Hi, we have a rental firm that wants a new guide robot for libraries and museums: wheels, no arms, a touch screen for a face. It greets visitors, answers questions, leads them to a shelf and drives back to its dock. The units go out by van every few weeks. They get leaned on, poked by children and kicked by trolleys. We'd build 1,000 a year, and the finished robot has to cost us under €2,800.

Between shelves it can be at most 470 mm wide and 500 mm long, and no taller than 1.25 m. Two people lift it into the van, so 22 kg at most. It should lead at 0.7 m/s or better, climb 1:12 ramps, stay put on one when it's switched off, and cross bevelled door strips 10 mm high. It runs on 24 V, draws 60 W on average and lasts 4 hours. The face must turn at least 50 degrees each way without the body moving, and look up at least 25 degrees at a standing adult. A 5 N finger on the screen mustn't shift it, and a 100 N hand leaning on the head mustn't break anything. It must never drive down a stair, it must stop when it touches someone, and nothing that moves may trap a finger. Staff need a stop button, and a way to push it by hand when it's off.

Their software is laid out for a 10.1 inch touch screen. Their docks stay: two sprung pins 40 mm apart, 93 mm above the floor and 25 mm proud, with an infrared beacon above them. We're a moulding and sheet-metal shop. We have no welders, and one person builds each robot with hand tools, so keep fiddly fitting out of it.

## Design

**What the loads come to**

I design for 20 kg, or 196 N. A 1:12 ramp pulls back with 196 / 12 = 16 N. The leaning hand is the hard case for the head. With the face 10 degrees down it presses 92 mm ahead of the nodding axis, so 100 N gives 9.2 N m. Four hours at 60 W take 240 Wh.

**Driven wheels in front, castors behind**

Driven wheels in the middle, with castors fore and aft, would turn most neatly. In 500 mm the castors could stand about 200 mm from the axle. At the foot of a ramp the front one would be 17 mm up and would lift the drive wheels 8 mm off the floor. So the driven wheels stand near the front, and two castors swivel 230 mm behind them.

That leaves little weight ahead of the axle. A 50 mm omni wheel under the nose rides on a sprung arm. It can rise 14 mm, enough for the door strips, and then lands on a post. Its spring should give about 35 N, an estimate to be tested. The tyres keep about 100 N.

**Two drives in the width**

A wheel straight on the gearhead's shaft would be cheapest, but every kick would go into the gears. Instead a 12 mm axle runs in two 6001 bearings in a turned aluminium block, and a clamp coupling joins it to the motor. Motor, bracket, block and wheel lie in one line. The motors' inner ends are 6 mm apart, and the pods come to 418 mm over their covers.

Each motor gives 3.6 N m. On 150 mm wheels the pair can give 2 × 3.6 / 0.075 = 96 N, more than the tyres will usually grip and far above the ramp's 16 N. A spring-applied brake of 0.05 N m acts through the 25:1 gearhead, and the two hold 2 × 0.05 × 25 / 0.075 = 33 N without power.

**A frame that needs no welder**

The chassis is one folded sheet of 3 mm steel, which also keeps weight low. Two 20 × 40 slotted profiles rise from it to a shoulder plate. They are sawn and tapped, and every joint is a screw. A welded frame is out. Load-bearing shells would put the lean into plastic bosses all the way down. Two folded aluminium shelves carry the boards, the computer and the depth camera. Their legs set their height, so nobody measures to place them.

**A head that can be forced**

Turning the whole robot to face a visitor would swing the tail on a 330 mm radius, so the head has its own turn and nod.

For the turn, a motor directly under the neck would block the cables. It sits 40 mm to the side, and a 20-tooth brass pinion drives a 60-tooth acetal gear on a hollow spindle. The 16 mm bore takes the cables with some slack, and no slip ring is needed. A finger at the screen's edge asks for 5 × 0.109 = 0.54 N m; the drive gives 1.9. The two spindle bearings are 29 mm apart, so the lean loads each with 9,200 / 29 = 317 N, small for their size.

For the nod, a servo rated 2 N m holds the 1.4 kg head. Even with all its mass at the face that takes 1.4 × 9.81 × 0.093 = 1.3 N m, and a spring carries part of it. The lean's 9.2 N m is more than a servo that stalls at 6 can hold. A friction clutch therefore slips at 2.5 N m, and a 6 mm pin through both cheeks and both yoke arms takes the rest and the head's weight. That is (9.2 + 1.3 − 2.5) / 0.019 = 421 N, half at each arm, 14 mm from its cheek: about 139 MPa in the pin. A sensor on the head's side of the clutch still knows the angle after a slip.

The neck ends in a barrel about the nodding axis. The head's shells pass it at about 1.5 mm over the whole nod, so that gap never opens or closes. The neck carries this axis 940 mm above the floor. With the axis 30 mm lower, the head would come within 25 mm of the shoulder past 20 degrees of turn, close enough to trap a finger.

**Seeing the stair, feeling the foot**

From 0.8 m/s the robot needs 0.8 × 0.08 + 0.8² / (2 × 2) = 0.22 m to stop. Two sensors under the brow look down at 25 degrees and see the floor about 395 mm ahead of the axle. Small drop sensors before each tyre cover the tyres in turns on the spot. A lidar scans ahead, 148 mm above the floor.

The nose and both toes are bumpers with 3 mm of travel. At rest a microswitch at each guide is held pressed, so a bump and a broken wire read alike. All four guides are the same milled acetal block, turned over for the other side.

**Skins at 1,000 a year**

Thermoformed shells need cheaper tools, but screw bosses would have to be glued in by hand on every robot. At this volume ABS mouldings repay their tools, because bosses, screw wells and interlocking seams come with the shot. The body's shells have 3 mm walls, the head's 2.5 mm. Screw slots let the shells float 1 mm in height, which saves fitting.

**Power and wiring**

The 24 V pack is rated at 300 Wh and lies low behind the uprights. Electronics, screen, fan and brakes take about 35 W, which leaves 25 W for driving and losses. The stop button opens two relays in series and lets the wheel brakes close, while the computers stay on. Most of the power climbs one side of the frame and most signals the other. Two nickel-plated brass contacts meet the dock's pins.

**Building and repairing it**

Castors, front wheel, uprights and drives go on the chassis first. Shelves, boards, lidar, bumpers and the neck unit follow, then the battery, chest and front shell. The head's frame is built on the bench and lowered into the neck; face, skull and rear shell close the robot, and the carry loops go on last. The main fuse changes from outside, and the computer comes out through a hatch in the back. Boards and battery are workshop jobs with the shells off.

**Check against the brief**

- Size: met. 418 mm wide of 470, 433 long of 500, 1,127 tall of 1,250 at the highest point of the nod.
- Mass: met at 20.2 kg by adding up the pieces. The smooth shells give no hold for the lift, so a webbing loop hangs on each flank. Its screw runs through a hole in the rear shell and a spacer into the upright, and the shell carries nothing. The changes that are still open must stay within the 1.8 kg that are left.
- Speed: met on the level and uphill, 0.8 m/s at 102 rpm from a motor rated for 120. Missed down ramps, where the controller holds the robot to 0.5 m/s so that its brakes alone can stop it. For 0.7 there each brake must grow to 0.06 N m, for a stop in 0.29 m.
- Ramp: met for climbing and standing. Downhill the spring brakes keep only 17 N, so an emergency stop from 0.8 m/s would take about 0.47 m, more than the stair sensors see. The map marks each ramp, and the controller goes down at 0.5 m/s, where the stop takes 0.5 × 0.12 + 0.5² / (2 × 0.85) = 0.21 m.
- Door strips: the arm's travel is enough; to be tested. A square 10 mm edge would probably stop the 50 mm castors.
- 24 V: met. 60 W and 4 hours: to be tested.
- Face: met, 60 degrees each way against 50, and 30 up against 25.
- 5 N touch: missed by the gears' play. The teeth's 0.2 mm is 0.2 × 109 / 30 = 0.7 mm at the screen's edge; a friction ring on the spindle must take it up. While the head stands, the drive holds it with 1.9 N m at every angle, against the finger's 0.54. In the nod the finger asks for 5 × 0.124 = 0.62, with the weight's 1.3 still under the servo's 2.
- 100 N lean: straight down on the middle, met for the pin, 139 MPa against mild steel's 235; yoke and frame have to be worked out, and the plastic bosses are to be tested. So are a lean on one end of the head and a hard sideways push; the turn has no clutch and ends on its stop posts. It needs one: 100 N on the head's end puts 100 × 0.144 / 3 = 4.8 N m on a motor rated for 0.7.
- Stairs: met by distance going forward on the level, 0.29 m on the brakes alone against 0.325 to the front wheel; sensors to be tested. Backward, the tail's sensor sees an edge only 19 to 65 mm before the castors, so the controller holds it to 0.1 m/s there, where the brakes alone stop it in 0.1 × 0.12 + 0.1² / (2 × 1.65) = 0.015 m. At a slant or in a turn on the spot a castor can cross the edge first, so each castor needs its own sensor.
- Stop on touch: sensed at nose and toes, but from full speed the robot rolls on for about 0.2 m. Missed at tail, flanks and head, which have no bumper. Contact strips must cover tail and flanks; the tail's strip must be thinner than 25 − 10 = 15 mm, as the dock's pins stand 25 mm proud and the contacts lie 10 mm inside the tail. Their path round the curved shells, their give and their input on the motion board have to be worked out. While the head turns, the controller holds its drive to 0.8 N m, or 0.8 / 0.16 = 5 N at the head's corner, and a rise in the current of either head drive stops the head. That doesn't feel a touch while only the wheels move, so the head needs a contact strip too. With people close ahead the lidar holds the robot to 0.2 m/s, where it stops in 0.2 × 0.08 + 0.2² / (2 × 2) = 0.026 m.
- Finger traps: met between head and shoulder. With the face 10 degrees down the head's lowest point is 60.3 mm under the nodding axis, and the shoulder's highest is 852.3 mm above the floor. So 940 − 60.3 − 852.3 = 27 mm stay open in every pose. The 30 mm of neck that this takes let a push on the head tip the robot about 3% more easily. Missed at the floor: a finger fits under the skirt, 26 mm up, and can reach the tyres, so the skirt needs a soft lip.
- Stop button: met, 740 mm up the back. Pushing by hand: met through a switch position that lifts the brakes, but with a pack that has cut out it needs the charger. So the power board switches the robot off with 30 Wh left. They lift the two 2.5 W brakes for 30 / 5 = 6 hours, and 270 Wh remain for the 240 of a run.
- Screen: met, 10.1 inch. Dock: met, contacts 40 mm apart and 93 mm up, with the receiver above.
- Cost: not costed; every piece must be priced against the €2,800 before release. Folded sheet, sawn profile, repeated guides and moulded-in fastenings serve it.
- One builder with hand tools: no welds, but bearings and clinch nuts need a hand press; a trial build must show the rest.
- Trolley kicks and van rides: not shown; their loads have to be worked out, then tested.

One weakness comes with the layout. With the wheels held, about 15 N forward on the back of the head lifts the castors. The front wheel's arm lands on its post only after the robot has leaned about 12 degrees, and by then little more push is needed to tip it over. The front wheel and the nose before it must move forward, into the 67 mm of length that they share with the tail's strip, and the post must still stop the wheel at 14 mm of rise, so that the arm lands at a smaller lean; the nose must stay below the stair sensors' line of sight, and the wheel must still stop short of a stair's edge. The push that the robot then stands has to be worked out and tested.

The model that follows has neither this change nor the strips and other changes called for above. All hold up its release.

design.py (build123d, millimetres) builds the pieces and their assembly, and ends with product, the parts list, where each made piece names the folder of its shop programs. Its other words: bodies: what moves as one, the first standing still; joins: how the copies of a body hold; joints: a tree, each at 0 in the pose drawn; lifted: off the floor for this move; stops: copies that meet at the end of a range; couples: gears, screws, belts and cables; followers: pushed along until they touch; rolls: how it runs on the floor; springs: their two ends; order: each copy with the way it comes from, and how far; show: about six seconds of the product at work; along: threaded on before the wire is fixed; yearly: how many are made in a year; spec: the ratings, loads, sizes and flows of such a product; drives: what moves each axis; tools: tool points with their payload; harnesses: wires and cables with their ends, holds and runs, cut to length. Part 1 of 5:

FILE: design.py
"""Library guide robot: two driven wheels, two castors, a panning and nodding screen head."""
import math
from bisect import bisect
from functools import cache
from itertools import accumulate

from build123d import *


# ---- Axes
AXLE_Z = 75
NECK_Y = 83
NECK_SEAM_Z = 872
TILT_Z = 940
PAN, TILT = 6, 28
PAN_TRAVEL = 60  # each way
TILT_DOWN, TILT_UP = 10, 30
# In every pose the head stays 27 above the shoulder, more than a finger's 25. While the head turns, the controller holds the pan drive to 0.8 N m;
# a rise in the current of either head drive stops the head

# ---- Body shells. Rows: height, y of the parting, half width, y of the tip and, if the section slopes, height of the tip and flare toward it
WALL, THIN_WALL = 3, 2.5
RIB, LAP, LAP_PLAY = 1.5, 2, 0.15  # ribs, and the half laps of the seams
DRAFT = 1.5
GAP = 0.3
SKIRT_Z = 26
FRONT_FORM, REAR_FORM = (2, 5), (2.5, 2.4)  # how full a section is, across and in depth
SIDE = [(20, 0, 173), (72, 0, 178), (120, 0, 178), (165, 0, 171), (210, 0, 156), (260, 0, 134), (320, 1, 118), (390, 5, 110), (460, 10, 107),
        (530, 17, 106), (600, 28, 109), (660, 41, 114), (710, 55, 118), (750, 73, 120), (780, 93, 120)]
FRONT_TIPS = [-64, -64, -64, -65, -66, -68, -69, -68, -63, -55, -41, -27, -13, 2, 16]
REAR_TIPS = [330, 330, 321, 301, 268, 222, 178, 152, 141, 137, 139, 146, 155, 163, 169]
FRONT_ROWS = [(*side, tip) for side, tip in zip(SIDE, FRONT_TIPS)]
REAR_ROWS = [(*side, tip) for side, tip in zip(SIDE, REAR_TIPS)] + [
    (803, 110, 118, 172, 802), (821, 122, 112, 172, 819), (835, 130, 101, 170, 832), (845, 134, 86, 166, 841), (850, 136, 72, 161, 847), (852, 137, 57, 155, 850)]
SHIELD_ROWS = [(220, 6, 154, -69), (260, 6, 137, -71), (320, 7, 121, -72), (390, 11, 113, -71), (460, 16, 109, -67), (530, 23, 105, -59), (600, 34, 105, -45), (660, 47, 109, -29)]
SHIELD_EDGE = [(0, 244), (27, 249), (47, 268), (62, 298), (76, 345), (87, 402), (97, 468), (106, 540), (119, 650)]  # x, z
SHIELD_BEVEL = [(-70, 52), (-70, 50), (-69, 44), (-67, 35), (-63, 25), (-56, 16), (-42, 8), (-25, 5), (-25, 5)]  # y of that edge, and its bevel's angle from the draw
CHEST_ROWS = [(590, 26, 102, -27, 590), (625, 33, 104, -28, 625), (660, 41, 107, -25, 660), (695, 50, 111, -15, 693), (728, 63, 113, -5, 722), (757, 77, 114, 3, 746),
              (782, 94, 115, 10, 766), (803, 110, 114, 15, 781), (820, 121, 108, 20, 794, 6), (832, 128, 99, 25, 803, 15), (840, 132, 88, 30, 809, 24), (845, 134, 75, 35, 812, 33), (847, 135, 60, 42, 815, 40)]
LEDGE = [(-14, 621), (-10, 640), (-4, 662), (10, 694), (36, 730), (70, 757)]  # y, z: the front shell's upper edge along the flank
LEDGE_RISE = 12  # degrees, in front of the camera bar and at the parting
CHEST_LAP, CHEST_TUCK, BAR_LAND = 8, 2, 4  # of the chest panel behind the ledge, the rear shell and the camera window
LEAN = 19  # of the chest from upright, and of the shoulder from level
ARCH = [(0, 210), (36, 203), (63, 180), (84, 140), (98, 90), (104, 40), (106, 5)]  # x, z of the opening for nose and hood
POD_Z, POD_R, POD_IN, POD_OUT = 65, 95, 137, 202
POD_HEEL, POD_EDGE, POD_BLEND = 16, 5, 12
POD_COVER_R, POD_CROWN = 80, 6
POD_LEDGE, POD_REBATE = 7, 1.3  # the cover lies on a ledge of both shells and the bumper
TOE_Z, TOE_X, TOE_GAP = 117, 141, 1.5  # the bumper's seams
TOE_Y = -math.sqrt(POD_R ** 2 - (POD_Z - SKIRT_Z) ** 2)
NOSE_TOP, NOSE_BACK, NOSE_FORM, NOSE_SPLAY = 135, -53, (3, 6), 12
NOSE_ROWS = [(z, NOSE_BACK - (z - SKIRT_Z) / 60, wide, tip) for z, wide, tip in ((SKIRT_Z, 96, -103), (62, 93, -102), (99, 87, -101), (NOSE_TOP, 77.5, -100))]
NOSE_WINGS, WING_Y, WING_SPLAY = (104, 101, 95, 84.5), -59, 41  # half widths at those rows, where the nose flares out to the arch
HOOD_Y, HOOD_RIM, SLOT_TOP = -57, 5, 163
BROW_Y, BROW_R, BROW_HALF = -45, 43, 67
HOOD_BOSSES = [(-56, 146), (56, 146)]  # x, z
# The fan of louvres on each flank. For each column: y and z of both ends of its top slot, the same of its lowest, and their number
VENT_ROWS = [((133, 193, 115, 216), (45, 186, 41, 191), 16), ((108, 223, 84, 239), (36, 193, 26, 197), 16), ((76, 242, 39, 253), (21, 197, 10, 199), 14), ((33, 254, 8, 255), (14, 216, 8, 216), 10)]
VENT_W, VENT_FIELD = 2.2, (5, 138, 178, 260)  # front, back, foot and top of the fan
SONAR_Z, SONAR_PITCH, SONAR_D, SONAR_HOLE = 347, 26, 16, 17.5
WINDOW_Y, WINDOW_Z, WINDOW_LEAN = -41, 594, 12
WINDOW_TOP, WINDOW_FOOT, WINDOW_H, PANE_T = 47, 42, 27, 2
PIR_LENS_D, PIR_HOLE = 9.6, 14  # the pane floats 1.8 up and down round the lens
BAR_Z, BAR_W, BAR_H, BAR_REBATE = 638, 181, 27, 1.4
LENSES, LENS_D = (-38, 13, 37), 11
RING_Y, RING_Z, RING_D, DISC_D, BADGE_D = -2.8, 730, 68, 61, 47
RING_CONE, RING_DEPTH, DISC_T, RING_BOARD_DEPTH, RING_SCREW_X = 21, 4, 2, 11, 14
MIC_AT, MIC_PITCH, MIC_TURN, MIC_HOLE = (-61, -18), 38, 8, 3  # on the shoulder, from the neck's axis
MIC_BOARD, MIC_GASKET_T, MIC_LEAN = 48, 6, 1.3
HATCH_Z, HATCH_W, HATCH_H, HATCH_R, HATCH_LEDGE = 490, 134, 160, 15, 4  # the computer and a driver for its screws pass inside the ledge
GATE_Z, GATE_TAB, GATE_HOLE = HATCH_Z - HATCH_H / 2 + 10, 22, 10  # the rear shell is fed on a tab under the hatch
SEAM_ZS, SEAM_LAP, SEAM_RIB_ZS = (178, 742), 3, range(290, 740, 85)  # tongue and ribs that lock the body shells to each other
SCREW_FLOAT = 1  # each way along z, in the slots of the shells' screws
DOCK_Z, DOCK_W, DOCK_H = 105, 100, 50  # opening in the tail
STOP_Z, STOP_HOLE = 740, 32
BOSS_D, BOSS_PILOT = 7, 2.7  # for 3.5 mm thread-forming screws
WELL_D, WELL_WALL = 8, 2  # screw wells
NECK_D, NECK_BORE, COLLAR_D = 62, 57, 86
NECK_SEAM = 1.8  # between collar and sleeve, whose heights stray by 1.3 at most
CHIN_R, NAPE_R, BARREL_HALF, BARREL_TOP = 52, 35, 31, 12  # the sleeve's barrel, about the tilt axis
BARREL_NOTCH = (-45, 26, -17)  # front, back and floor of the notch in each side, for the pivots

# ---- Head, about the tilt axis. Rows: y, half width, bottom, top, fullness
FACE_Y = -93
SCREEN_W, SCREEN_H, SCREEN_Z = 217, 136, 56
GLASS_W, GLASS_H, GLASS_R, GLASS_T, GLASS_Z = 246, 191, 28, 1.5, 60
FACE_ROWS = [(FACE_Y, 126, -38, 158, 8.6), (-91, 128, -39.5, 161, 8), (-87, 131, -42, 165, 6.7), (-81, 135, -45, 169, 5.4), (-72, 139, -48, 173, 4.5), (-62, 142, -50, 176, 4.05), (-52, 144, -52, 178, 3.8)]
SKULL_ROWS = [FACE_ROWS[-1], (-32, 141, -50, 175, 3.4), (-12, 132, -48, 165, 3.1), (8, 116, -45, 149, 3), (22, 96, -37, 131, 2.8), (33, 70, -22, 108, 2.6), (39, 46, -8, 82, 2.6)]
CAMERA_Z, CAMERA_D = 143, 8
GRILLE_Y, GRILLE_Z, GRILLE_PITCH, GRILLE_COUNT, GRILLE_HOLE = -72, 56, 4, (5, 33), 1.8
CHIN_HOLES = [(-37, -57), (37, -57)]  # x, y
NECK_SLOT_W, NECK_SLOT_TOP, NECK_SLOT_FRONT = 66, 3, -66
THROAT_Z, RUNNING_GAP = -23.5, 1.5  # the roof of the recess before the barrel, and its gap to the barrel
LCD_W, LCD_H, LCD_T = 229, 149, 5.5
FRAME_Y, FRAME_T, FRAME_HALF, FRAME_LOW, FRAME_HIGH = -81, 2, 120, -32, 151
FRAME_BACK = FRAME_Y + FRAME_T
FACE_BOSSES = [(x, z) for x in (-90, 90) for z in (-26, 142)]
SKULL_SCREWS = [(x, z) for x in (-104, 104) for z in (-2, 120)]
TABLET_Z, TABLET_W, TABLET_H = 92, 140, 72
TABLET_SCREWS = [(x, TABLET_Z + z) for x in (-66, 66) for z in (-32, 32)]
SPEAKER_X, SPEAKER_EAR = 112, 41
SPEAKER_SCREWS = [(x, GRILLE_Z + z) for x in (-SPEAKER_X, SPEAKER_X) for z in (-SPEAKER_EAR, SPEAKER_EAR)]
HEAD_TIE, DISPLAY_PAD, DISPLAY_PAD_T = (-34, 22), (100, 50, 3), 6
CAMERA_SCREWS = [(-12, CAMERA_Z), (12, CAMERA_Z)]
DISPLAY_LEAD = (-68, 18)  # x, z

# ---- Chassis and drives
PLATE_T, SHEET_T, LIGHT_T = 3, 2, 1.5  # each is bent at an inside radius of its thickness
CHASSIS_Z = 27
FLOOR_Z = CHASSIS_Z + PLATE_T
STEP_Y, DECK_Z, DECK_HALF, TAIL_Y, TAIL_HALF, TAIL_TOP = 176, 70, 125, 293, 69, 133
LUG_X, LUG_Y, LUG_W, APRON_Y = 120, -41, 22, -48  # the front shell's lugs reach under the chassis
WHEEL_D, WHEEL_W, WHEEL_X = 150, 35, 174
MOTOR_X, MOTOR_D, MOTOR_L, GEARHEAD_L, MOTOR_PCD, MOTOR_PILOT, MOTOR_SHAFT = 104, 57, 101, 45, 47, 30, 10
BRAKE_D, BRAKE_L, DRIVER_BOX = 38, 18, (40, 36, 50)  # both brakes hold 33 N at the tyres; a 1:12 ramp pulls with 16
BLOCK_L, BLOCK_D, BLOCK_FLANGE_D, BLOCK_FLANGE_T, BLOCK_PILOT = 60, 38, 60, 6, 36
BLOCK_X = MOTOR_X + PLATE_T
AXLE_D, AXLE_BEARING = 12, (12, 28, 8)  # 6001
AXLE_BEARINGS_X = (143, 159)
HUB_X, HUB_END = BLOCK_X + BLOCK_L, WHEEL_X + WHEEL_W / 2
AXLE_STUB, AXLE_COLLAR_D, AXLE_L = 18, 16, 48
KEY_X, KEY_L, KEY_W, KEY_DEPTH = 180, 16, 4, 2.5  # DIN 6885 A
COUPLING_X, COUPLING_D, COUPLING_L = 109, 25, 30
COUPLING_SCREWS, COUPLING_SCREW_R = (8, 23), 8.5
BLOCK_PILOT_L, AXLE_COLLAR_T, AXLE_THREAD = 2.5, 3, 13
BEARING_SPACER = (12.2, 16, AXLE_BEARINGS_X[1] - AXLE_BEARINGS_X[0] - AXLE_BEARING[2])  # bore, outside, length
FOOT_SCREWS = [(x, y) for x in (121, 141) for y in (-24, 24)]
CASTORS, CASTOR_PITCH, CASTOR_TRAIL, CASTOR_D = [(-70, 230), (70, 230)], 48, 23, 50
# The front wheel rides on a sprung arm, with 35 N on the level and 55 N on a 13 mm sill, so the tyres keep their grip
FRONT_WHEEL_Y, FRONT_WHEEL_D, FRONT_WHEEL_W = -70, 50, 28
ARM_PIVOT, ARM_DROP, ARM_RISE = (40, 37.5), 1, 7.5  # y, z; degrees
ARM_HALF, ARM_TOP, ARM_ENDS, ARM_EYE = 14.5, 48, (-50, 48), 7  # the half width is inside
ARM_SLOT = (21, -42)  # half width and rear end, in the chassis
ARM_SOLE = FLOOR_Z + (ARM_PIVOT[0] - ARM_SLOT[1]) * math.tan(math.radians(ARM_DROP))
ARM_PIN_D, ARM_PIN_L, ARM_PIN_GRIP = 6, 35, 2 * (ARM_HALF + LIGHT_T) + 0.2
ARM_BLOCK, ARM_BLOCK_R, ARM_BLOCK_SCREWS = (2 * ARM_HALF - 0.6, 32, 13), 2, [(0, -10), (0, 10)]
ARM_POST_Y, ARM_POST_DS, ARM_POST_HEAD_T, ARM_POST_THREAD = -33, (8, 12.5, 18), 3, 11  # stem, shoulder and head
ARM_SPRING, ARM_SPRING_L = (17, 1.8), 34  # outside and wire; fitted length
# Two stair sensors under the brow each see a line of floor 395 ahead of the tyres, together as wide as the robot, and any foot on it; no echo counts as a drop.
# From 0.8 m/s the robot stops in 225 (80 ms, then 2 m/s2), or in 290 on its brakes alone (120 ms, 1.65 m/s2)
STAIR_X, STAIR_Y, STAIR_Z, STAIR_DIP = 56, -50.5, 161.5, 25
STAIR_CASE, STAIR_HOLES, STAIR_WINDOW = (16, 44, 12), [(30, 0), (39, 0)], (16, 8, 158)  # y, z from the lens; width, height and z in the hood
# A drop sensor looks down just before each tyre, for turns on the spot and the first 0.4 m after them, at 0.2 m/s: it stops in 25 of 65
DROP_X, DROP_Y, DROP_Z, DROP_LEAN = 186, -78, 26, 15
DROP_CASE, DROP_HOLES, DROP_SOCKET = (8, 10, 36), [(5, 12), (5, 20)], (7.5, 28)  # y, z
OUTRIGGER = (-80, -65)  # front and back
TOE_RIB_XS, TOE_RIB_T, TOE_STOP_ARM = (161, 169, 177), 1.6, (181, 7)  # the toe's ribs land on the outrigger and on this arm: its end and width
TAIL_SENSOR = (0, 272, DECK_Z + PLATE_T)
SENSOR_EAR = 11
FAN_Y, FAN_SIZE, FAN_PITCH, FAN_T = 222, 60, 50, 15
BATTERY_Y, BATTERY = 132, (170, 74, 120)
STRAP_X, STRAP_W, PAD_T = 100, 30, 4
STRAP_H, BATTERY_PAD = BATTERY[2] + PAD_T - 1, (140, STRAP_W, 3)  # the pad is squeezed by 1
TRAY_SCREWS = [(x, BATTERY_Y + y) for x in (-STRAP_X, STRAP_X) for y in (-26, 26)]
CONTACT_X, CONTACT_Z, CONTACT_D, CONTACT_SHANK, CONTACT_L = 20, 93, 16, 5, 33.5
CARRIER, CARRIER_R, CARRIER_SCREW_X = (88, 20, 22), 5, 37
PANEL_Z, MAIN_SWITCH_X, CHARGE_SOCKET_X, FUSE_X = 118, -32, 22, 39.5
FUSE_D, FUSE_DEEP = 12, 34  # the holder's M12 x 1, and the end of its tabs behind the panel's face
CHASSIS_TIES = [(-120, 100), (120, 100), (-76, -20), (76, -20)]
DECK_TIES = [(-112, 205), (112, 205)]
BUMPER_TRAVEL, GUIDE_D, GUIDE_L, GUIDE_PITCH = 3, 5, 50, 36
TOE_GUIDE, NOSE_GUIDE = (149, -78), (54, -83)  # x, and y of the guide's front face
GUIDE_BLOCK, GUIDE_STEP, GUIDE_FOOT_YS = (12, GUIDE_L - BUMPER_TRAVEL - SHEET_T, 2 * (POD_Z - FLOOR_Z)), (19, 9), (24, 38)
GUIDE_BORES = [(0, -GUIDE_PITCH / 2), (0, GUIDE_PITCH / 2)]
GUIDE_LAND, GUIDE_RELIEF = (5.8, 3), 7.5  # a rod bears only in the short land at the front, so it may stand 0.3 off its place and lean 1 degree
RELIEF_DEPTH, STRIKER_HOLE, FOOT_PILOT_DEPTH = GUIDE_BLOCK[1] - GUIDE_LAND[1] - 0.5, 6.8, 11
INSERT_L, PILOT_DEPTH = 7, 12
INSERT_D, INSERT_SEAT = 5, INSERT_L + 0.5
BUMPER_SPRING, SPRING_BORE = (7, 0.7), (7.5, 16)  # outside and wire; diameter and depth
SWITCH_PITCH, SWITCH_T, SWITCH_SLOT, SWITCH_POCKET, PLUNGER_UP, PLUNGER_OUT = 9.5, 6.4, 21, 22, 2.5, 8.9
PLUNGER_PRESSED = 1.2  # at rest: a bump lets the switch go, as does a broken wire
SWITCH_Y = GUIDE_BLOCK[1] - PLUNGER_OUT + PLUNGER_PRESSED
LIDAR_Y, LIDAR_Z, LIDAR_D, LIDAR_H, LIDAR_PITCH = -65, 118, 56, 41, 34  # its axis stands ahead of the hood's rim
LIDAR_WEB_Y, LIDAR_HALF, LIDAR_NOTCH = -33, 44, (22, 92)  # the notch straddles the front wheel's arm: half width and top
LIDAR_FOOT_SCREWS = [(-32, -47), (32, -47)]
CLINCH = {3: (4.2, 6.3, 1.5), 5: (6.4, 8.7, 2)}  # hole, body and height of the clinch nuts

# ---- Frame
UPRIGHT_X, UPRIGHT_Y, PROFILE, SHOULDER_PLATE_Z = 70, 70, 20, 765  # 20 x 40 profile, slot 6
UPRIGHT_FRONT, SLOT_LIP = UPRIGHT_Y - PROFILE, 1.6
CORES = [(x, UPRIGHT_Y + y) for x in (-UPRIGHT_X, UPRIGHT_X) for y in (-PROFILE / 2, PROFILE / 2)]
CORE_THREAD, GUSSET, GUSSET_HOLE = 15, 28, 18
UPRIGHT_SIDE, LOOP_AT, LOOP_HOLE = UPRIGHT_X + PROFILE / 2, (UPRIGHT_Y - PROFILE / 2, 605), 16  # the carry loops' y and z, and their holes in the rear shell
LOOP_SPACER, CARRY_LOOP = (5.5, 14, 31), (130, 25, 3)  # bore, outside, length; length, width, thickness
BOARD_PLATE_Y, BOARD_PLATE_HALF, TIE_X = UPRIGHT_FRONT - SHEET_T, 92, 89
LOWER_PLATE, LOWER_SCREW_ZS, LOWER_TIE_ZS = (108, 306), (122, 280), (135, 205, 290)
UPPER_PLATE, UPPER_SCREW_ZS, UPPER_TIE_ZS = (350, 623), (365, 600), (380, 480, 580)
SHELF_HALF, SONAR_FLANGE_Y, PIR_FLANGE_Y = 50, -51, -18
BELLY_BOSSES, BREAST_BOSSES = [(-41, 324), (41, 324)], [(-36, 572), (36, 572)]
CHEST_BOSSES, CHEST_FLANGE_Y = [(x, z) for x in (-55, 55) for z in (708, 750)], 28
BACK_SCREWS = [(x, z) for x in (-45, 45) for z in (385, 598)]
HATCH_SCREWS = [(x, HATCH_Z + z) for x in (-42, 42) for z in (-66, 66)]
STOP_FLANGE_Y, NAPE_SCREWS, TAIL_SCREWS = 148, [(-28, STOP_Z), (28, STOP_Z)], [(-60, 100), (60, 100)]
BOARD_W, BOARD_H, BOARD_T, POWER_BOARD_Z, MOTION_BOARD_Z = 120, 80, 1.6, 158, 248
BOARD_HOLES = [(x, y) for x in (-55, 55) for y in (-35, 35)]
SHORT_POST, SERVO_POST, LONG_POST = 6, 12, 50  # hexagon standoffs
STUDS = {SHORT_POST: 6, SERVO_POST: 8, LONG_POST: 6}
RING_BOARD_D = 62
COMPUTER, COMPUTER_SCREWS = (96, 36, 100), [(x, HATCH_Z + z) for x in (-53, 53) for z in (-35, 35)]
DATA_TIES = [(-22, 366), (22, 366), (22, 140), (22, 250)]  # x, z, behind the plates
BATTERY_TIE, POST_TIE_Z = (46, 165), 660
SONAR_EAR, PIR_EAR = 26, 14
DEPTH_CAMERA, DEPTH_Y, DEPTH_SCREW_X = (160, 38, 30), 10, 30

# ---- Neck
DECK_TOP = SHOULDER_PLATE_Z + PLATE_T
PAN_BEARING = (30, 42, 7)  # 6806
HOUSING_D, HOUSING_FLANGE_D, HOUSING_FLANGE_T, HOUSING_DROP, HOUSING_PCD = 50, 65, 4, 32, 58
HOUSING_TOP = DECK_TOP + HOUSING_FLANGE_T
SPINDLE_BORE, SPINDLE_TOP, SPINDLE_FLANGE_D, SPINDLE_FLANGE_T, SPINDLE_D, SPINDLE_TAIL = 16, 881, 54, 8, 37, 5
MODULE, GEAR_TEETH, PINION_TEETH, BACKLASH = 1, 60, 20, 0.1
GEAR_Z, GEAR_W, GEAR_L, GEAR_BORE, GEAR_HUB = 780, 8, 20, 34, 46
PINION_Z, PINION_HUB, PINION_HUB_L, PINION_W, PINION_BORE = 772.5, 14, 7, 9, 6
CENTRES = MODULE * (GEAR_TEETH + PINION_TEETH) / 2
PAN_MOTOR_ANGLE, PAN_MOTOR_OFF, PAN_MOTOR_PCD = 48, 7, 31
FINGER_Z, FINGER_D, FINGER_L, FINGER_FROM, FINGER_POINT = 793, 6, 32, 11, 1.75  # the gear's pin also flags zero and meets the stop posts
HOME_ANGLE, HOME_R, HOME_EAR, STOP_POST_R, STOP_POST_ANGLE = 205, 47, 8, 39, 76
STOP_POST_D, STOP_POST_L, STOP_POST_THREAD = 12, 30, 12
YOKE_HALF, YOKE_ARM, YOKE_CABLE_HOLE = 22, 13, 20
YOKE_SCREWS = [(x, y) for x in (-8, 8) for y in (-13, 13)]
SLEEVE_SCREWS = [(0, -23), (0, 23)]
PIVOT_D, TILT_BEARING, TILT_BEARING_X = 8, (8, 16, 5), 32  # F688
CHEEK_X, CHEEK_LOW, CHEEK_HIGH, CHEEK_BACK = 33, -14, 34, 23
CHEEK_SCREWS = [(side * x, z) for side in (-1, 1) for x, z in ((21, -6), (21, 26), (9, 10))]
CLUTCH_D, LINING_T, SHAFT_FLAT = 22, 1, 6.5
DISC_SPRINGS, DISC_SPRING_T, DISC_SPRING_H = 3, 0.9, 1.1  # in series, each 1.25 free: 600 N; the nut is set on the bench to slip at 2.5 N m
CLUTCH_SHAFT_L, PIVOT_PIN_L, PIVOT_THREAD, FLAT_L = 35.5, 28.5, 12, 29
SERVO_X, SERVO_DISC_D, SERVO_DISC_PCD = 48, 24, 17
SERVO_SCREWS = [(y, z) for y in (-40, 17) for z in (-5, 5)]
STOP_PIN_R, STOP_PIN_D, STOP_PIN_L = 19, 6, 75  # through both cheeks and both arms of the yoke, between its head and a clip
STOP_PIN_GRIP, STOP_PIN_GROOVE = 2 * (CHEEK_X + PLATE_T) + 0.2, (5, 0.74)  # DIN 6799, size 5
MAGNET, ANGLE_SENSOR_SCREWS = (6, 3), [(-14, 0), (14, 0)]  # the head reads its angle on the pivot pin, past the clutch
SPRING_X, YOKE_POST, HEAD_POST, POST_D = -27.5, (6, 32), (-68, 28), 4  # y, z of the balance spring's posts
FINGER_WAY = (math.cos(math.radians(HOME_ANGLE)), math.sin(math.radians(HOME_ANGLE)), 0)
CLIP_GROOVE = (28.6, 1.6)  # DIN 471, 30 mm
PIVOT_HEAD, TOMMY_HOLE, TOMMY_Z = (10.5, 8), 2.5, -2
PIVOT_SPACER = (8.2, 10.5, TILT_BEARING_X - YOKE_HALF)  # bore, outside, length
CLUTCH_HUB_L, CLUTCH_SCREW_Z = TILT_BEARING_X - YOKE_HALF - LINING_T, 4
DISC_HOLES = [(SERVO_DISC_PCD / 2 * i, SERVO_DISC_PCD / 2 * j) for i, j in ((1, 0), (0, 1), (-1, 0), (0, -1))]
BALANCE_SPRING = (9, 1.1)  # outside, wire

# ---- Nets of the boards' sockets, from pin 1 on
PINOUT = {
    "battery": "GND V24",
    "tail": "DOCK GND JACK GND SW_IN FREE LOGIC +12V GND",
    "column": "+12V COIL BRAKE_FEED BRAKE +12V GND +12V GND",
    "motor rail": "VMOT GND",
    "logic rail": "LOGIC BRAKE V_CHARGE REST STOP RUN GO RELEASE",  # no ground: the motor rail is the only return
    "left drive": "L_24V L_PWM L_DIR HALT GND L_A L_B BRAKE",  # 8 ways on the left and 10 on the right: neither plug enters the other's socket
    "right drive": "R_24V R_PWM R_DIR HALT - GND R_A R_B BRAKE -",
    "servo": "GND NECK_12V SERVO",
    "floor": "+5V GND DROP_L +5V GND DROP_R +5V GND DROP_T +5V GND BEACON BUMP_L GND BUMP_R GND",
    "shoulder": "PAN_P PAN_N +5V GND PAN_A PAN_B +5V GND HOME +5V RING",
    "sensors": "TXD RXD SERIAL_GND +5V TRIG ECHO GND +5V PIR GND",
    "stairs": "+5V GND STAIR_L +5V GND STAIR_R",
    "ring": "+5V RING",
}

# ---- Sockets of the bought computers
PORT_Y, TABLET_SOCKET = 14, 7
COMPUTER_PORTS = {"supply": (-28, -1, 8), "serial": (-12, -1, 8), "lidar": (22, -1, 14), "depth": (22, 1, 14), "head": (0, 1, 8), "voice": (-20, 1, 8)}  # x, end, width
TABLET_PORTS = {"supply": (18, -29, 8), "link": (-14, -29, 8), "display": (-46, -29, 22), "camera": (-30, 29, 8), "left": (-58, 0, 6), "right": (58, 0, 6), "angle": (-42, -10, 10)}  # x, z, width

X, Y, Z = Vector(1, 0, 0), Vector(0, 1, 0), Vector(0, 0, 1)
STANDING = (Align.CENTER, Align.CENTER, Align.MIN)
HANGING = (Align.CENTER, Align.CENTER, Align.MAX)
PRESS, SLIP = 0.02, 0.02  # interference and play of the machined fits, on the diameter
PIVOT_R = (PIVOT_D - SLIP) / 2
CLEAR = {2: 2.4, 3: 3.4, 3.5: 3.9, 4: 4.5, 5: 5.5, 6: 6.6}  # clearance holes


# ======== Features
def facing(point, way, x_dir=None):
    """A place at the point whose z axis points that way."""
    return Plane(point, x_dir or (Y if abs(Vector(way).X) > 0.9 else X), way).location


def upright(y):
    """The plane of x and z at that y; it faces forward."""
    return Plane.XZ.offset(-y)


def at_y(points, y):
    return [(x, y, z) for x, z in points]


def at_z(points, z):
    return [(x, y, z) for x, y in points]


def at_x(points, x):
    return [(x, y, z) for y, z in points]


def square(pitch, x=0.0, y=0.0):
    return [(x + i * pitch / 2, y + j * pitch / 2) for i in (-1, 1) for j in (-1, 1)]


def polar(r, *angles, x=0.0, y=0.0):
    return [(x + r * math.cos(rad(a)), y + r * math.sin(rad(a))) for a in angles]


def drill(points, way, d, depth):
    """Holes from the points along the way."""
    add([Solid.make_cylinder(d / 2, depth, Plane(p, z_dir=way)) for p in points], mode=Mode.SUBTRACT)


def pins(points, way, d, length):
    add([Solid.make_cylinder(d / 2, length, Plane(p, z_dir=way)) for p in points])


def outline(corners, ease=fillet):
    """A face through the corners (u, v) or (u, v, radius)."""
    with BuildSketch(mode=Mode.PRIVATE) as sketch:
        with BuildLine():
            Polyline(*[c[:2] for c in corners], close=True)
        make_face()
        for u, v, size in (c for c in corners if len(c) > 2):
            ease(sketch.vertices().sort_by_distance((u, v))[0], size)
    return sketch.face()


def rounded(wide, high, radius, u=0.0, v=0.0):
    return [(u + i * wide / 2, v + j * high / 2, radius) for i, j in ((-1, -1), (1, -1), (1, 1), (-1, 1))]


def both_sides(corners):
    """A whole outline from the corners of its right half."""
    return list(corners) + [(-c[0], *c[1:]) for c in corners[::-1]]


def plate(plane, corners, thickness, mode=Mode.ADD):
    extrude(plane * outline(corners), amount=thickness, dir=plane.z_dir, mode=mode)


def bend(start, end, one, other, thickness):
    """A right-angled bend about the line from start to end, between the ways one and other."""
    start, end = Vector(start), Vector(end)
    with BuildSketch(Plane(start, one, one.cross(other)), mode=Mode.PRIVATE) as corner:
        Circle(2 * thickness)
        Circle(thickness, mode=Mode.SUBTRACT)
        Rectangle(3 * thickness, 3 * thickness, align=Align.MIN, mode=Mode.INTERSECT)
    extrude(corner.sketch, amount=(end - start).length, dir=end - start)


def cut_outs(plane, outlines, thickness):
    add([Solid.extrude(plane * outline(corners), plane.z_dir * thickness) for corners in outlines], mode=Mode.SUBTRACT)


def slots(points, d, thickness):
    """Slots for screws along y, in which they float up and down."""
    add([Solid.extrude(upright(y) * outline(rounded(d, d + 2 * SCREW_FLOAT, d / 2 - 0.2, x, z)), Y * thickness) for x, y, z in points], mode=Mode.SUBTRACT)


def tie_bridges(plane, points, thickness):
    """Pairs of slots for cable ties; the cable runs along the plane's second axis."""
    cut_outs(plane, [rounded(3.5, 7, 1, u + side * 4, v) for u, v in points for side in (-1, 1)], thickness)


def turned(corners):
    """A body about z through the corners (r, z) or (r, z, chamfer)."""
    revolve(Plane.XZ * outline(corners, chamfer), Axis.Z)


def taper(point, way, d, length, draft=1.0):
    """A drafted round that has the diameter d at the point and grows along the way."""
    return Solid.make_cone(d / 2, d / 2 + length * slope(draft), length, Plane(point, z_dir=way))


def across(corners, half):
    """A prism along x, from an outline in y and z."""
    return Solid.extrude(Plane.YZ.offset(-half) * outline(corners), X * 2 * half)


def funnel(near, far):
    """A drafted body between two outlines, each given with its plane."""
    return Solid.make_loft([(plane * outline(corners)).outer_wire() for plane, corners in (near, far)], ruled=True)


def opening(wide, high, radius, z, y0, y1, draft=2.0):
    """A rounded opening that has its size at y0 and grows toward y1."""
    more = abs(y1 - y0) * slope(draft)
    return funnel((upright(y0), rounded(wide, high, radius, 0, z)), (upright(y1), rounded(wide + 2 * more, high + 2 * more, radius + more, 0, z)))


def reach(body, point, way):
    """The distance from a point inside the body to its skin."""
    return min(d for hit, _ in body.find_intersection_points(Axis(point, way)) if (d := (hit - Vector(point)).dot(way)) > 0.01 and _.dot(way) > 0)


def bosses(skin, mid, points, way):
    """Screw bosses that stand on the inside of a shell and end at the points."""
    lengths = [reach(skin, p, way) for p in points]
    add([taper(p, way, BOSS_D, length + 5) & mid for p, length in zip(points, lengths)])
    add([taper(p, way, BOSS_PILOT + 0.1, length - WALL, -0.7) for p, length in zip(points, lengths)], mode=Mode.SUBTRACT)


def well(point, length, grow=0.0):
    return taper(Vector(point) + Y * (WELL_WALL - grow), Y, WELL_D + 2 * grow, length + 10, 0.75)


def wells(skin, mid, points):
    """Wells along y for recessed screws; their floors bear at the points."""
    lengths = [reach(skin, p, Y) for p in points]
    add([taper(p, Y, WELL_D + 2 * WELL_WALL, length + 12, 0.75) & mid for p, length in zip(points, lengths)])
    add([well(p, length) for p, length in zip(points, lengths)], mode=Mode.SUBTRACT)
    drill(points, Y, CLEAR[3], WELL_WALL)


def perforate(shell, field, holes):
    """A field of small holes in each flank of the shell. Both are given for a side: the box round the field, and its holes."""
    boxes = {side: field(side) for side in (-1, 1)}
    panels = [shell - list(boxes.values()), *((shell & box) - holes(side) for side, box in boxes.items())]
    cuts = [Plane(face) for box in boxes.values() for face in box.faces()]
    skin = [face for panel in panels for face in panel.faces() if face.geom_type != GeomType.PLANE or not any(all(cut.contains(v, 1e-3) for v in face.vertices()) for cut in cuts)]
    add(Solid(Shell(skin)), mode=Mode.REPLACE)


def involute(teeth):
    """The outline of a 20 degree spur gear with a tooth on +x."""
    pitch = MODULE * teeth / 2
    base, root, tip = pitch * math.cos(rad(20)), pitch - 1.25 * MODULE, pitch + MODULE

    def flank(r, middle, side):
        roll = math.acos(min(base / r, 1))
        half = (math.pi * MODULE / 2 - BACKLASH) / (2 * pitch) + slope(20) - rad(20) - math.tan(roll) + roll
        return Vector(r * math.cos(middle + side * half), r * math.sin(middle + side * half))

    radii, edges = [root + (tip - root) * k / 5 for k in range(6)], []
    for k in range(teeth):
        middle, following = 2 * math.pi * k / teeth, 2 * math.pi * (k + 1) / teeth
        edges += [Edge.make_spline([flank(r, middle, -1) for r in radii]), Edge.make_line(flank(tip, middle, -1), flank(tip, middle, 1)),
                  Edge.make_spline([flank(r, middle, 1) for r in radii[::-1]]), Edge.make_line(flank(root, middle, 1), flank(root, following, -1))]
    return Face(Wire(edges))


# ======== Sculpted bodies
def rad(angle):
    return math.radians(angle)


def slope(angle):
    return math.tan(rad(angle))


def blend(rows):
    """A function that runs smoothly through the rows, from 0 at the first to 1 at the last, without overshooting."""
    steps = [math.dist(a[:4], b[:4]) ** 0.6 for a, b in zip(rows, rows[1:])]
    ends = [0, *accumulate(steps)]
    rates = [[(v - u) / h for u, v in zip(a, b)] for a, b, h in zip(rows, rows[1:], steps)]
    slopes = [rates[0], *([2 * p * q / (p + q) if p * q > 0 else 0 for p, q in zip(a, b)] for a, b in zip(rates, rates[1:])), rates[-1]]

    def row(u):
        k = min(max(bisect(ends, u * ends[-1]) - 1, 0), len(steps) - 1)
        t, h = (u * ends[-1] - ends[k]) / steps[k], steps[k]
        return [(1 + 2 * t) * (1 - t) ** 2 * a + t * (1 - t) ** 2 * h * p + t * t * (3 - 2 * t) * b + t * t * (t - 1) * h * q
                for a, b, p, q in zip(rows[k], rows[k + 1], slopes[k], slopes[k + 1])]
    return row


def quadrant(wide, deep, form, count):
    """Evenly spaced points, as fractions of wide and deep, on a quarter of a superellipse."""
    turns = [math.pi / 4 * (1 - math.cos(math.pi * (1 - math.cos(k * math.pi / 600)) / 2)) for k in range(601)]
    fine = [(abs(math.cos(t)) ** (2 / form[0]), math.sin(t) ** (2 / form[1])) for t in turns[:-1]] + [(0, 1)]
    run = [0, *accumulate(math.hypot(wide * (b[0] - a[0]), deep * (b[1] - a[1])) for a, b in zip(fine, fine[1:]))]
    spots = [(bisect(run, s) - 1, s) for s in (run[-1] * k / count for k in range(1, count))]
    return [fine[0], *([u + (v - u) * (s - run[i]) / (run[i + 1] - run[i]) for u, v in zip(fine[i], fine[i + 1])] for i, s in spots), fine[-1]]


def inset(ring, u, wall, way, closed=False):
    """The points of the section at u, moved in by wall, square to the surface."""
    here, before, after = ring(u), ring(u - 0.004), ring(u + 0.004)
    n = len(here)
    along = [here[(k + 1) % n] - here[k - 1] if closed else here[min(k + 1, n - 1)] - here[max(k - 1, 0)] for k in range(n)]
    return [p - t.cross(b - a).normalized() * (wall * way) for p, t, a, b in zip(here, along, before, after)]


def flattened(points, origin, normal):
    return [p - normal * (p - origin).dot(normal) for p in points]


def filled(row):
    return *row, *(row[0], 0)[len(row) - 4:]


def half_body(rows, form, wall=0.0, past=0.0, lean=DRAFT, count=36):
    """A solid that stands on its first row and reaches from the parting to the tips. With wall: the room inside, open below and reaching past the parting."""
    row = blend([filled(r) for r in rows])
    way = math.copysign(1, rows[0][3] - rows[0][1])

    def ring(u):
        z, y, wide, tip_y, tip_z, flare = row(u)
        side = [Vector(a * (wide + (flare - slope(lean) * abs(tip_y - y)) * b), y + (tip_y - y) * b, z + (tip_z - z) * b) for a, b in quadrant(wide, tip_y - y, (form[0] + flare / 30, form[1]), 12)]
        return side + [Vector(-p.X, p.Y, p.Z) for p in side[-2::-1]]

    wires = []
    for k in range(count):
        outer, points = ring(k / (count - 1)), inset(ring, k / (count - 1), wall, way)
        for end, near in ((0, 1), (-1, -2)):
            points[end] += (outer[end] - outer[near]).normalized() * past
        if k in (0, count - 1):
            up = (outer[0] - outer[-1]).cross(outer[12] - outer[0]).normalized() * way
            points = flattened(points, outer[0] - up * (wall if k else abs(wall)), up)
        wires.append(Wire([Edge.make_spline(points, parameters=[-0.08 * past, *range(1, 24), 24 + 0.08 * past]), Edge.make_line(points[-1], points[0])]))
    return Solid.make_loft(wires)


def head_section(y, wide, low, high, full):
    q = quadrant(wide, (high - low) / 2, (full, full), 12)
    turn = q[:-1] + [(-a, b) for a, b in q[:0:-1]]
    points = [Vector(s * a * wide, y, (high + low + s * b * (high - low)) / 2) for s in (1, -1) for a, b in turn]
    return points[36:] + points[:36]


def loop(points):
    return Wire([Edge.make_spline(points, periodic=True, parameters=list(range(len(points) + 1)))])


def head_body(rows, wall=0.0, start=0.0, end=0.0, count=18):
    """A solid along y through the rows. With wall: the room inside, whose end faces lie start and end further along y."""
    row = blend(rows)

    def ring(u):
        return head_section(*row(u))

    wires = []
    for k in range(count):
        points = inset(ring, k / (count - 1), wall, -1, closed=True)
        if k in (0, count - 1):
            points = flattened(points, Vector(0, rows[-1][0] + end if k else rows[0][0] + start, 0), Vector(0, 1, 0))
        elif start > 0 and min(p.Y for p in points) < rows[0][0] + start + 1:
            continue
        wires.append(loop(points))
    return Solid.make_loft(wires)


def mirrored(points):
    """An outline from its right half, which starts on the middle."""
    return [(-x, z) for x, z in points[:0:-1]] + list(points)


def shifted(points, by):
    """A row of points moved to its left."""
    out = []
    for k, (u, v) in enumerate(points):
        a, b = points[max(k - 1, 0)], points[min(k + 1, len(points) - 1)]
        out.append((u - by * (b[1] - a[1]) / math.dist(a, b), v + by * (b[0] - a[0]) / math.dist(a, b)))
    return out


def tunnel(outline, y0, y1, by0=0.0, by1=0.0):
    """A drafted prism along y, from a curve in x and z that is closed by its chord."""
    rings = [[Vector(x, y, z) for x, z in shifted(outline, by)] for y, by in ((y0, by0), (y1, by1))]
    return Solid.make_loft([Wire([Edge.make_spline(r), Edge.make_line(r[-1], r[0])]) for r in rings], ruled=True)


def shield_zone(wall=0.0):
    """All that lies inside the shield's bevelled edge."""
    edge, bevel = mirrored(SHIELD_EDGE), SHIELD_BEVEL[:0:-1] + SHIELD_BEVEL
    run = [0, *accumulate(map(math.dist, edge, edge[1:]))]
    rings = [at_y([shifted(edge, wall / math.cos(rad(angle)) + (crest - y) * slope(angle))[k] for k, (crest, angle) in enumerate(bevel)], y) for y in (-76, -3)]
    return Solid.make_loft([Wire([Edge.make_spline(r, parameters=run), Edge.make_line(r[-1], r[0])]) for r in rings], ruled=True)


def above_ledge(drop=0.0):
    """All that lies above the front shell's upper edge, lowered by drop."""
    (y0, z0), (y1, z1) = LEDGE[0], LEDGE[-1]
    edge = [(y0 + drop * 0.8, z0 - drop * 0.85), *shifted(LEDGE, -drop)[1:]]
    with BuildPart() as zone:
        with BuildSketch(Plane.YZ):
            with BuildLine():
                Spline(*edge)
                Polyline(edge[-1], (edge[-1][0] + 200, edge[-1][1] + 200 * slope(LEDGE_RISE)), (edge[-1][0] + 200, 1000), (edge[0][0] - 200, 1000),
                         (edge[0][0] - 200, edge[0][1] - 200 * slope(LEDGE_RISE)), edge[0])
            make_face()
        extrude(amount=300, both=True)
    return zone.part


def drum(wall=0.0):
    """The right wheel pod as a solid, or the room in it."""
    r, cone = POD_R - wall, POD_R * slope(DRAFT)
    with BuildPart() as pod:
        with BuildSketch(Plane.XZ) as profile:
            Polygon((POD_IN - cone + wall, POD_Z), (POD_IN + wall, POD_Z - r), (POD_OUT - wall, POD_Z - r), (POD_OUT + 2 * cone - wall, POD_Z), align=None)
            fillet(profile.vertices().group_by(Axis.Y)[0].sort_by(Axis.X)[0], POD_HEEL - wall)
            fillet(profile.vertices().group_by(Axis.Y)[0].sort_by(Axis.X)[-1], POD_EDGE - wall)
        revolve(axis=Axis((0, 0, POD_Z), (1, 0, 0)))
    return pod.part.solid()


def slab(x0, x1, y0, y1, z0, z1):
    return Solid.make_box(abs(x1 - x0), abs(y1 - y0), abs(z1 - z0), Plane((min(x0, x1), min(y0, y1), min(z0, z1))))


def beside_parting(way, gap=0.0, floor=SKIRT_Z):
    """All that lies above the floor, in front of (-1) or behind (1) the body's parting."""
    row = blend([filled(r) for r in REAR_ROWS[:-2]])
    line = [(row(k / 20)[1] + way * gap, row(k / 20)[0]) for k in range(8, 21)]
    with BuildPart() as zone:
        with BuildSketch(Plane.YZ):
            with BuildLine():
                Spline((way * gap, 270), *line, tangents=[(0, 1), (0.3, 1)])
                Polyline(line[-1], (line[-1][0], 1000), (way * 500, 1000), (way * 500, floor), (way * gap, floor), (way * gap, 270))
            make_face()
        extrude(amount=400, both=True)
    return zone.part.solid()


def with_pods(body, way, wall):
    """A half body with its halves of both pods blended in."""
    pod = drum(wall) & slab(0, 300, -way * (1 + wall / 2), way * 200, SKIRT_Z - 2 - wall / 2, 300)
    body = body.fuse(pod, pod.mirror(Plane.YZ)).solid()
    skin = body.faces().sort_by(SortBy.AREA)[-1]
    roots = [e for e in skin.edges() if abs(e.center().X) > POD_IN - 10 and abs(e.center().Y) > 9 and e.bounding_box().max.Z < POD_Z + POD_R + 5 and e.bounding_box().size.Z > 0.5]
    return body.fillet(POD_BLEND + wall, roots)


@cache
def front_body(wall=0.0):
    body = with_pods(half_body(FRONT_ROWS, FRONT_FORM, wall, 3 + wall), -1, wall)
    shield = half_body(SHIELD_ROWS, FRONT_FORM, wall, count=20) & shield_zone(wall)
    return body.fuse(shield).cut(above_ledge(wall))


@cache
def rear_skin(wall=0.0):
    return half_body(REAR_ROWS, REAR_FORM, wall, 3 + wall, count=60)


@cache
def rear_body(wall=0.0):
    return with_pods(rear_skin(wall), 1, wall)


@cache
def chest_body(wall=0.0):
    return half_body(CHEST_ROWS, FRONT_FORM, wall, 6 + abs(wall), DRAFT + 1)


# ======== Places
NECK = Pos(0, NECK_Y) * Rot(0, 0, PAN)
PIVOT = NECK * Pos(0, 0, TILT_Z)
HEAD = PIVOT * Rot(-TILT, 0, 0)
SIDES = (Rot(0, 0, 180), Location())  # left and right, seen from the front
_top_z, _top_y, _, _tip_y, _tip_z, _ = CHEST_ROWS[-1]
SHOULDER = Plane((0, NECK_Y, _tip_z + (_top_z - _tip_z) * (NECK_Y - _tip_y) / (_top_y - _tip_y)), X, (0, _tip_z - _top_z, _top_y - _tip_y))
MICS = SHOULDER.location * Pos(*MIC_AT) * Rot(0, 0, MIC_TURN)
MIC_SEAT = MICS * Pos(0, 0, 0.1 - WALL) * Rot(MIC_LEAN, -MIC_LEAN, 0) * Pos(0, 0, -MIC_GASKET_T)
MIC_POINTS = [(0, 0), *square(MIC_PITCH)]
RING = Pos(0, RING_Y, RING_Z) * Rot(90 - LEAN, 0, 0)
WINDOW = Pos(0, WINDOW_Y, WINDOW_Z) * Rot(90 - WINDOW_LEAN, 0, 0)
PAN_MOTOR = Pos(0, NECK_Y, SHOULDER_PLATE_Z) * Rot(0, 0, PAN_MOTOR_ANGLE) * Pos(CENTRES, 0)
PAN_MOTOR_HOLES = polar(PAN_MOTOR_PCD / 2, 0, 120, 240, x=PAN_MOTOR_OFF)
HOME = Pos(0, NECK_Y, DECK_TOP) * Rot(0, 0, HOME_ANGLE) * Pos(HOME_R, 0)
STOP_POSTS = polar(STOP_POST_R, HOME_ANGLE - STOP_POST_ANGLE, HOME_ANGLE + STOP_POST_ANGLE, y=NECK_Y)
STOP_BUTTON = facing((0, STOP_FLANGE_Y + PLATE_T, STOP_Z), Y)
POST_END_Y = UPRIGHT_FRONT + LONG_POST
REAR_WELLS = at_y(BACK_SCREWS, POST_END_Y) + at_y(NAPE_SCREWS, STOP_FLANGE_Y + PLATE_T) + at_y(TAIL_SCREWS, TAIL_Y + PLATE_T)
HATCH_WELLS = at_y(HATCH_SCREWS, POST_END_Y)
SKULL_WELLS = at_y(SKULL_SCREWS, FRAME_BACK + LONG_POST)
STOP_PIN = polar(STOP_PIN_R, 90 + (TILT_UP - TILT_DOWN) / 2)[0]  # y, z


def spot(place, *point):
    """Where a point of that place lies in the product."""
    return tuple((place * Pos(*point)).position)


def way_of(place, way):
    return tuple(Vector(spot(place, *way)) - place.position)


# ======== Mouldings
def arch(by=0.0, y0=-100, y1=-40):
    return tunnel(mirrored(ARCH), y0, y1, by + (HOOD_Y - y0) * slope(DRAFT), by + (HOOD_Y - y1) * slope(DRAFT))


def pod_face(r):
    """The x of the pod's outer face at that radius."""
    return POD_OUT + (POD_R - r) * 2 * slope(DRAFT)


def pod_openings(ahead=0.0, play=0.0):
    """The opening in each pod, with the rebate for its cover."""
    r, floor = POD_COVER_R + play, pod_face(POD_COVER_R) - POD_REBATE - play
    with BuildPart() as recess:
        turned([(0, floor - 7), (r - POD_LEDGE, floor - 7), (r - POD_LEDGE, floor - POD_LEDGE * slope(2 * DRAFT)), (r, floor), (r, floor + 13), (0, floor + 13)])
    return [facing((0, -ahead, POD_Z), X * side, -Z) * recess.part.solid() for side in (-1, 1)]


def seam_section(z):
    """At that height: y and half width of the body's seam, and how much wider than thick its wall is there."""
    row, low, high = blend([filled(r) for r in FRONT_ROWS]), 0, 1
    while high - low > 1e-6:
        low, high = ((low + high) / 2, high) if row((low + high) / 2)[0] < z else (low, (low + high) / 2)
    here, above = row(low), row(low + 0.001)
    return here[1], here[2], math.hypot(1, (above[2] - here[2]) / (above[0] - here[0]))


def seam_strips(corners, more=0.0):
    """A strip along the seam on each flank. Its corners: how far behind the seam, and how far in from the skin."""
    heights = [SEAM_ZS[0] - more + (SEAM_ZS[1] - SEAM_ZS[0] + 2 * more) * k / 30 for k in range(31)]
    strip = Solid.make_loft([Wire.make_polygon([(wide - by * slant, y + behind, z) for behind, by in corners]) for z in heights for y, wide, slant in [seam_section(z)]])
    return [strip, strip.mirror(Plane.YZ)]


def rear_ribs():
    """Ribs that reach forward inside the front shell's tongue, and one at the skirt that bears on the chassis' edge."""
    ribs, mid = [], rear_skin(WALL / 2)
    for z in SEAM_RIB_ZS:
        y, wide, slant = seam_section(z)
        inside = wide - WALL * slant
        blade = funnel(*[(upright(y + behind), [(inside - 3 - t, z - t), (wide, z - t), (wide, z + t), (inside - 3 - t, z + t)]) for behind, t in ((-3, 0.6), (90, 1.5))])
        finger = Solid.extrude(Plane.XY.offset(z - 2) * outline([(0, y - 4), (inside - 1, y - 4), (inside - 0.15, y + 1), (inside + 0.1, y + SEAM_LAP + 2), (0, y + SEAM_LAP + 2)]), Z * 4)
        ribs.append((blade & mid & slab(0, wide, y + SEAM_LAP + 1, 400, 0, 900)) + (blade & finger))
    edge = WHEEL_X - WHEEL_W / 2 - 2
    ribs.append(funnel(*[(upright(y), [(edge + 1.6 - t, FLOOR_Z - 1.5 - t), (190, FLOOR_Z - 1.5 - t), (190, FLOOR_Z - 1.5 + t), (edge + 1.6 - t, FLOOR_Z - 1.5 + t)]) for y, t in ((105, 0.8), (185, 1.6))]) & mid)
    return ribs + [rib.mirror(Plane.YZ) for rib in ribs]


def window_outline(by):
    return both_sides([(WINDOW_FOOT / 2 + by, -WINDOW_H / 2 - by, 6 + by), (WINDOW_TOP / 2 + by, WINDOW_H / 2 + by, 1.5 + by)])

def window_recess(by=0.0, depth=8, start=0.0):
    return funnel(*[(Plane(WINDOW).offset(h), window_outline(by + h * slope(30))) for h in (start, depth)])


def front_blank():
    lugs = [funnel(*[(upright(y), rounded(LUG_W + more, WALL + more, 1, x, CHASSIS_Z - WALL / 2)) for y, more in ((APRON_Y - 15, 0.3), (APRON_Y + 15, -0.3))]) for x in (-LUG_X, LUG_X)]
    with BuildPart(mode=Mode.PRIVATE) as shell:
        add(front_body() & (beside_parting(-1) + lugs))
        add(front_body(WALL) - lugs, mode=Mode.SUBTRACT)
        add(seam_strips([(-1, 1.55), (SEAM_LAP, 1.75), (SEAM_LAP, 2.8), (-1, 2.88)]))  # the tongue
        add(chest_body(-GAP), mode=Mode.SUBTRACT)  # the ledge closes round the chest panel
        add([arch(), *pod_openings()], mode=Mode.SUBTRACT)
        add([slab(side * TOE_X, side * 250, -120, -40, 0, TOE_Z) for side in (-1, 1)], mode=Mode.SUBTRACT)  # for the bumpers
        add(window_recess(THIN_WALL, 3.5))
        add(window_recess(start=-1), mode=Mode.SUBTRACT)
        bosses(front_body(), front_body(WALL / 2), at_y(BELLY_BOSSES, SONAR_FLANGE_Y) + at_y(BREAST_BOSSES, PIR_FLANGE_Y), -Y)
        drill([(side * SONAR_PITCH / 2, -60, SONAR_Z) for side in (-1, 1)], -Y, SONAR_HOLE, 20)
    return shell.part


def make_front_shell():
    with BuildPart() as shell:
        add(front_blank())
        drill(at_z(ears(0, LUG_Y, LUG_X), CHASSIS_Z), -Z, 5, WALL)
    return shell.part


def vent_field(side):
    return slab(side * 100, side * 300, *VENT_FIELD)


@cache
def vent_seats():
    """The middle of each louvre of the right flank, and the line from one of its ends to the other."""
    ends = [[a + (b - a) * k / (count - 1) for a, b in zip(first, last)] for first, last, count in VENT_ROWS for k in range(count)]
    lines = [(Vector(0, y0 + y1, z0 + z1) / 2, Vector(0, y1 - y0, z1 - z0)) for y0, z0, y1, z1 in ends]
    return [(middle + X * reach(rear_skin(), middle, X), along) for middle, along in lines]


def vents(side, less=0.0):
    louvres, deep, proud = [], 16, 9
    root, mouth = (VENT_W - less + 2 * out * slope(1) for out in (-deep, proud))
    for (x, y, z), along in vent_seats():
        half = (along.length - VENT_W) / 2
        blade = across(both_sides([(root / 2, -deep), (mouth / 2, proud)]), half).fuse(*(taper((u, 0, -deep), Z, root, deep + proud) for u in (-half, half)))
        louvres.append(Plane((side * x, y, z), along, X * side).location * blade)
    return louvres


def hatch_opening(by=0.0):
    return opening(HATCH_W + 2 * by, HATCH_H + 2 * by, HATCH_R + by, HATCH_Z, 105, 160)


def hatch_way(by=0.0):
    """The opening inside the hatch's ledge."""
    return hatch_opening(by - HATCH_LEDGE) - taper((0, 161, GATE_Z), -Y, GATE_TAB - 2 * by, 60, 2)


def gate_place():
    """On the skin of the back; its z points outward."""
    return facing(*max(rear_skin().find_intersection_points(Axis((0, NECK_Y, GATE_Z), Y)), key=lambda hit: hit[0].Y))


def rear_openings():
    return [hatch_way(), opening(DOCK_W, DOCK_H, 10, DOCK_Z, 295, 340), taper((0, 150, STOP_Z), Y, STOP_HOLE, 25, 2),
            *(taper((side * 95, *LOOP_AT), X * side, LOOP_HOLE, 25) for side in (-1, 1))]


def rear_blank():
    with BuildPart(mode=Mode.PRIVATE) as shell:
        add(rear_body() & beside_parting(1, GAP))
        add(rear_body(WALL), mode=Mode.SUBTRACT)
        add(pod_openings() + seam_strips([(-1, 1.55 - LAP_PLAY), (SEAM_LAP + GAP, 1.75 - LAP_PLAY), (SEAM_LAP + GAP, 5), (-1, 5)], 2), mode=Mode.SUBTRACT)  # the rebate
        add(rear_ribs())
        add(gate_place() * taper((0, 0, -1.5 * WALL), Z, GATE_TAB + 8, WALL + 0.5, 30))
        add(hatch_opening() - rear_skin(WALL / 2), mode=Mode.SUBTRACT)
        wells(rear_skin(), rear_skin(WALL / 2), REAR_WELLS)
        slots([p for p in REAR_WELLS if p[2] != BACK_SCREWS[0][1]], CLEAR[3] + 0.1, WELL_WALL)  # the pair without slots sets the shell's height
    return shell.part


def make_rear_shell():
    with BuildPart() as shell:
        add(rear_blank())
        add(rear_openings(), mode=Mode.SUBTRACT)
        drill([gate_place().position], -Y, GATE_HOLE, 3 * WALL)
        perforate(shell.part, vent_field, vents)
    return shell.part


def make_service_hatch():
    with BuildPart() as hatch:
        add(rear_skin() & hatch_opening(-GAP))
        add(rear_skin(WALL), mode=Mode.SUBTRACT)
        add((rear_skin(WALL / 2 - 0.1) & hatch_opening(2)) - hatch_way(-GAP), mode=Mode.SUBTRACT)  # its rim lies on the ledge
        wells(rear_skin(), rear_skin(WALL / 2), HATCH_WELLS)
        slots(HATCH_WELLS, CLEAR[3] + 0.1, WELL_WALL)
    return hatch.part


def bar(by=0.0):
    return opening(BAR_W + 2 * by, BAR_H + 2 * by - 1, BAR_H / 2 + by - 1.5, BAR_Z, 3, -40, 1.5)


def ring_seat(by=0.0):
    return RING * taper((0, 0, -7), Z, RING_D + 2 * by + 0.1 - 14 * slope(RING_CONE), 10, RING_CONE)


def shoulder_holes():
    return [taper(SHOULDER.origin - Z * 20, Z, NECK_D + 0.1, 40), *(taper(Vector(spot(MICS, *p)) - Z * 10, Z, MIC_HOLE - 0.2, 14) for p in MIC_POINTS)]


def chest_blank():
    with BuildPart(mode=Mode.PRIVATE) as panel:
        add(chest_body() & beside_parting(-1, -CHEST_TUCK))
        add(above_ledge(CHEST_LAP), mode=Mode.INTERSECT)
        add(chest_body(WALL), mode=Mode.SUBTRACT)
        add(bar() - chest_body(BAR_REBATE), mode=Mode.SUBTRACT)
        bosses(chest_body(), chest_body(WALL / 2), at_y(CHEST_BOSSES, CHEST_FLANGE_Y), -Y)
    return panel.part


def make_chest_panel():
    with BuildPart() as panel:
        add(chest_blank())
        add([bar(-BAR_LAND), ring_seat(), *shoulder_holes()], mode=Mode.SUBTRACT)
    return panel.part


def make_camera_window():
    with BuildPart() as window:
        add(bar(-0.2) & chest_body(-GAP))
        add(chest_body(BAR_REBATE - 0.1), mode=Mode.SUBTRACT)
        add([taper((x, -20, BAR_Z), -Y, LENS_D, 15, 1) for x in LENSES], mode=Mode.SUBTRACT)
    return window.part


def make_sensor_window():
    with BuildPart() as pane:
        plate(Plane.XY, window_outline(THIN_WALL), PANE_T)
        drill([(0, PANE_T / 2 * slope(WINDOW_LEAN), 0)], Z, PIR_HOLE, PANE_T)
    return pane.part


def make_light_ring():
    """An opal light guide: the rim shows, the web behind the disc gathers the light."""
    with BuildPart() as ring:
        turned([(0, -RING_DEPTH), (RING_D / 2 - RING_DEPTH * slope(RING_CONE), -RING_DEPTH), (RING_D / 2, 0), (DISC_D / 2 + 0.2, 0), (DISC_D / 2 + 0.1, -DISC_T), (0, -DISC_T)])
        feet = [(side * RING_SCREW_X, 0, -RING_BOARD_DEPTH) for side in (-1, 1)]
        add([taper(p, Z, 4.6, RING_BOARD_DEPTH - RING_DEPTH, 1) for p in feet])
        add([taper(p, Z, 1.75, RING_BOARD_DEPTH - RING_DEPTH, -0.7) for p in feet], mode=Mode.SUBTRACT)
    return ring.part


def make_centre_disc():
    with BuildPart() as disc:
        r = BADGE_D / 2
        turned([(0, -DISC_T), (DISC_D / 2, -DISC_T), (DISC_D / 2 - 0.05, 0), (r + 0.5, 0), (r + 0.2, -0.4), (r - 0.2, -0.4), (r - 0.5, 0), (0, 0)])
    return disc.part
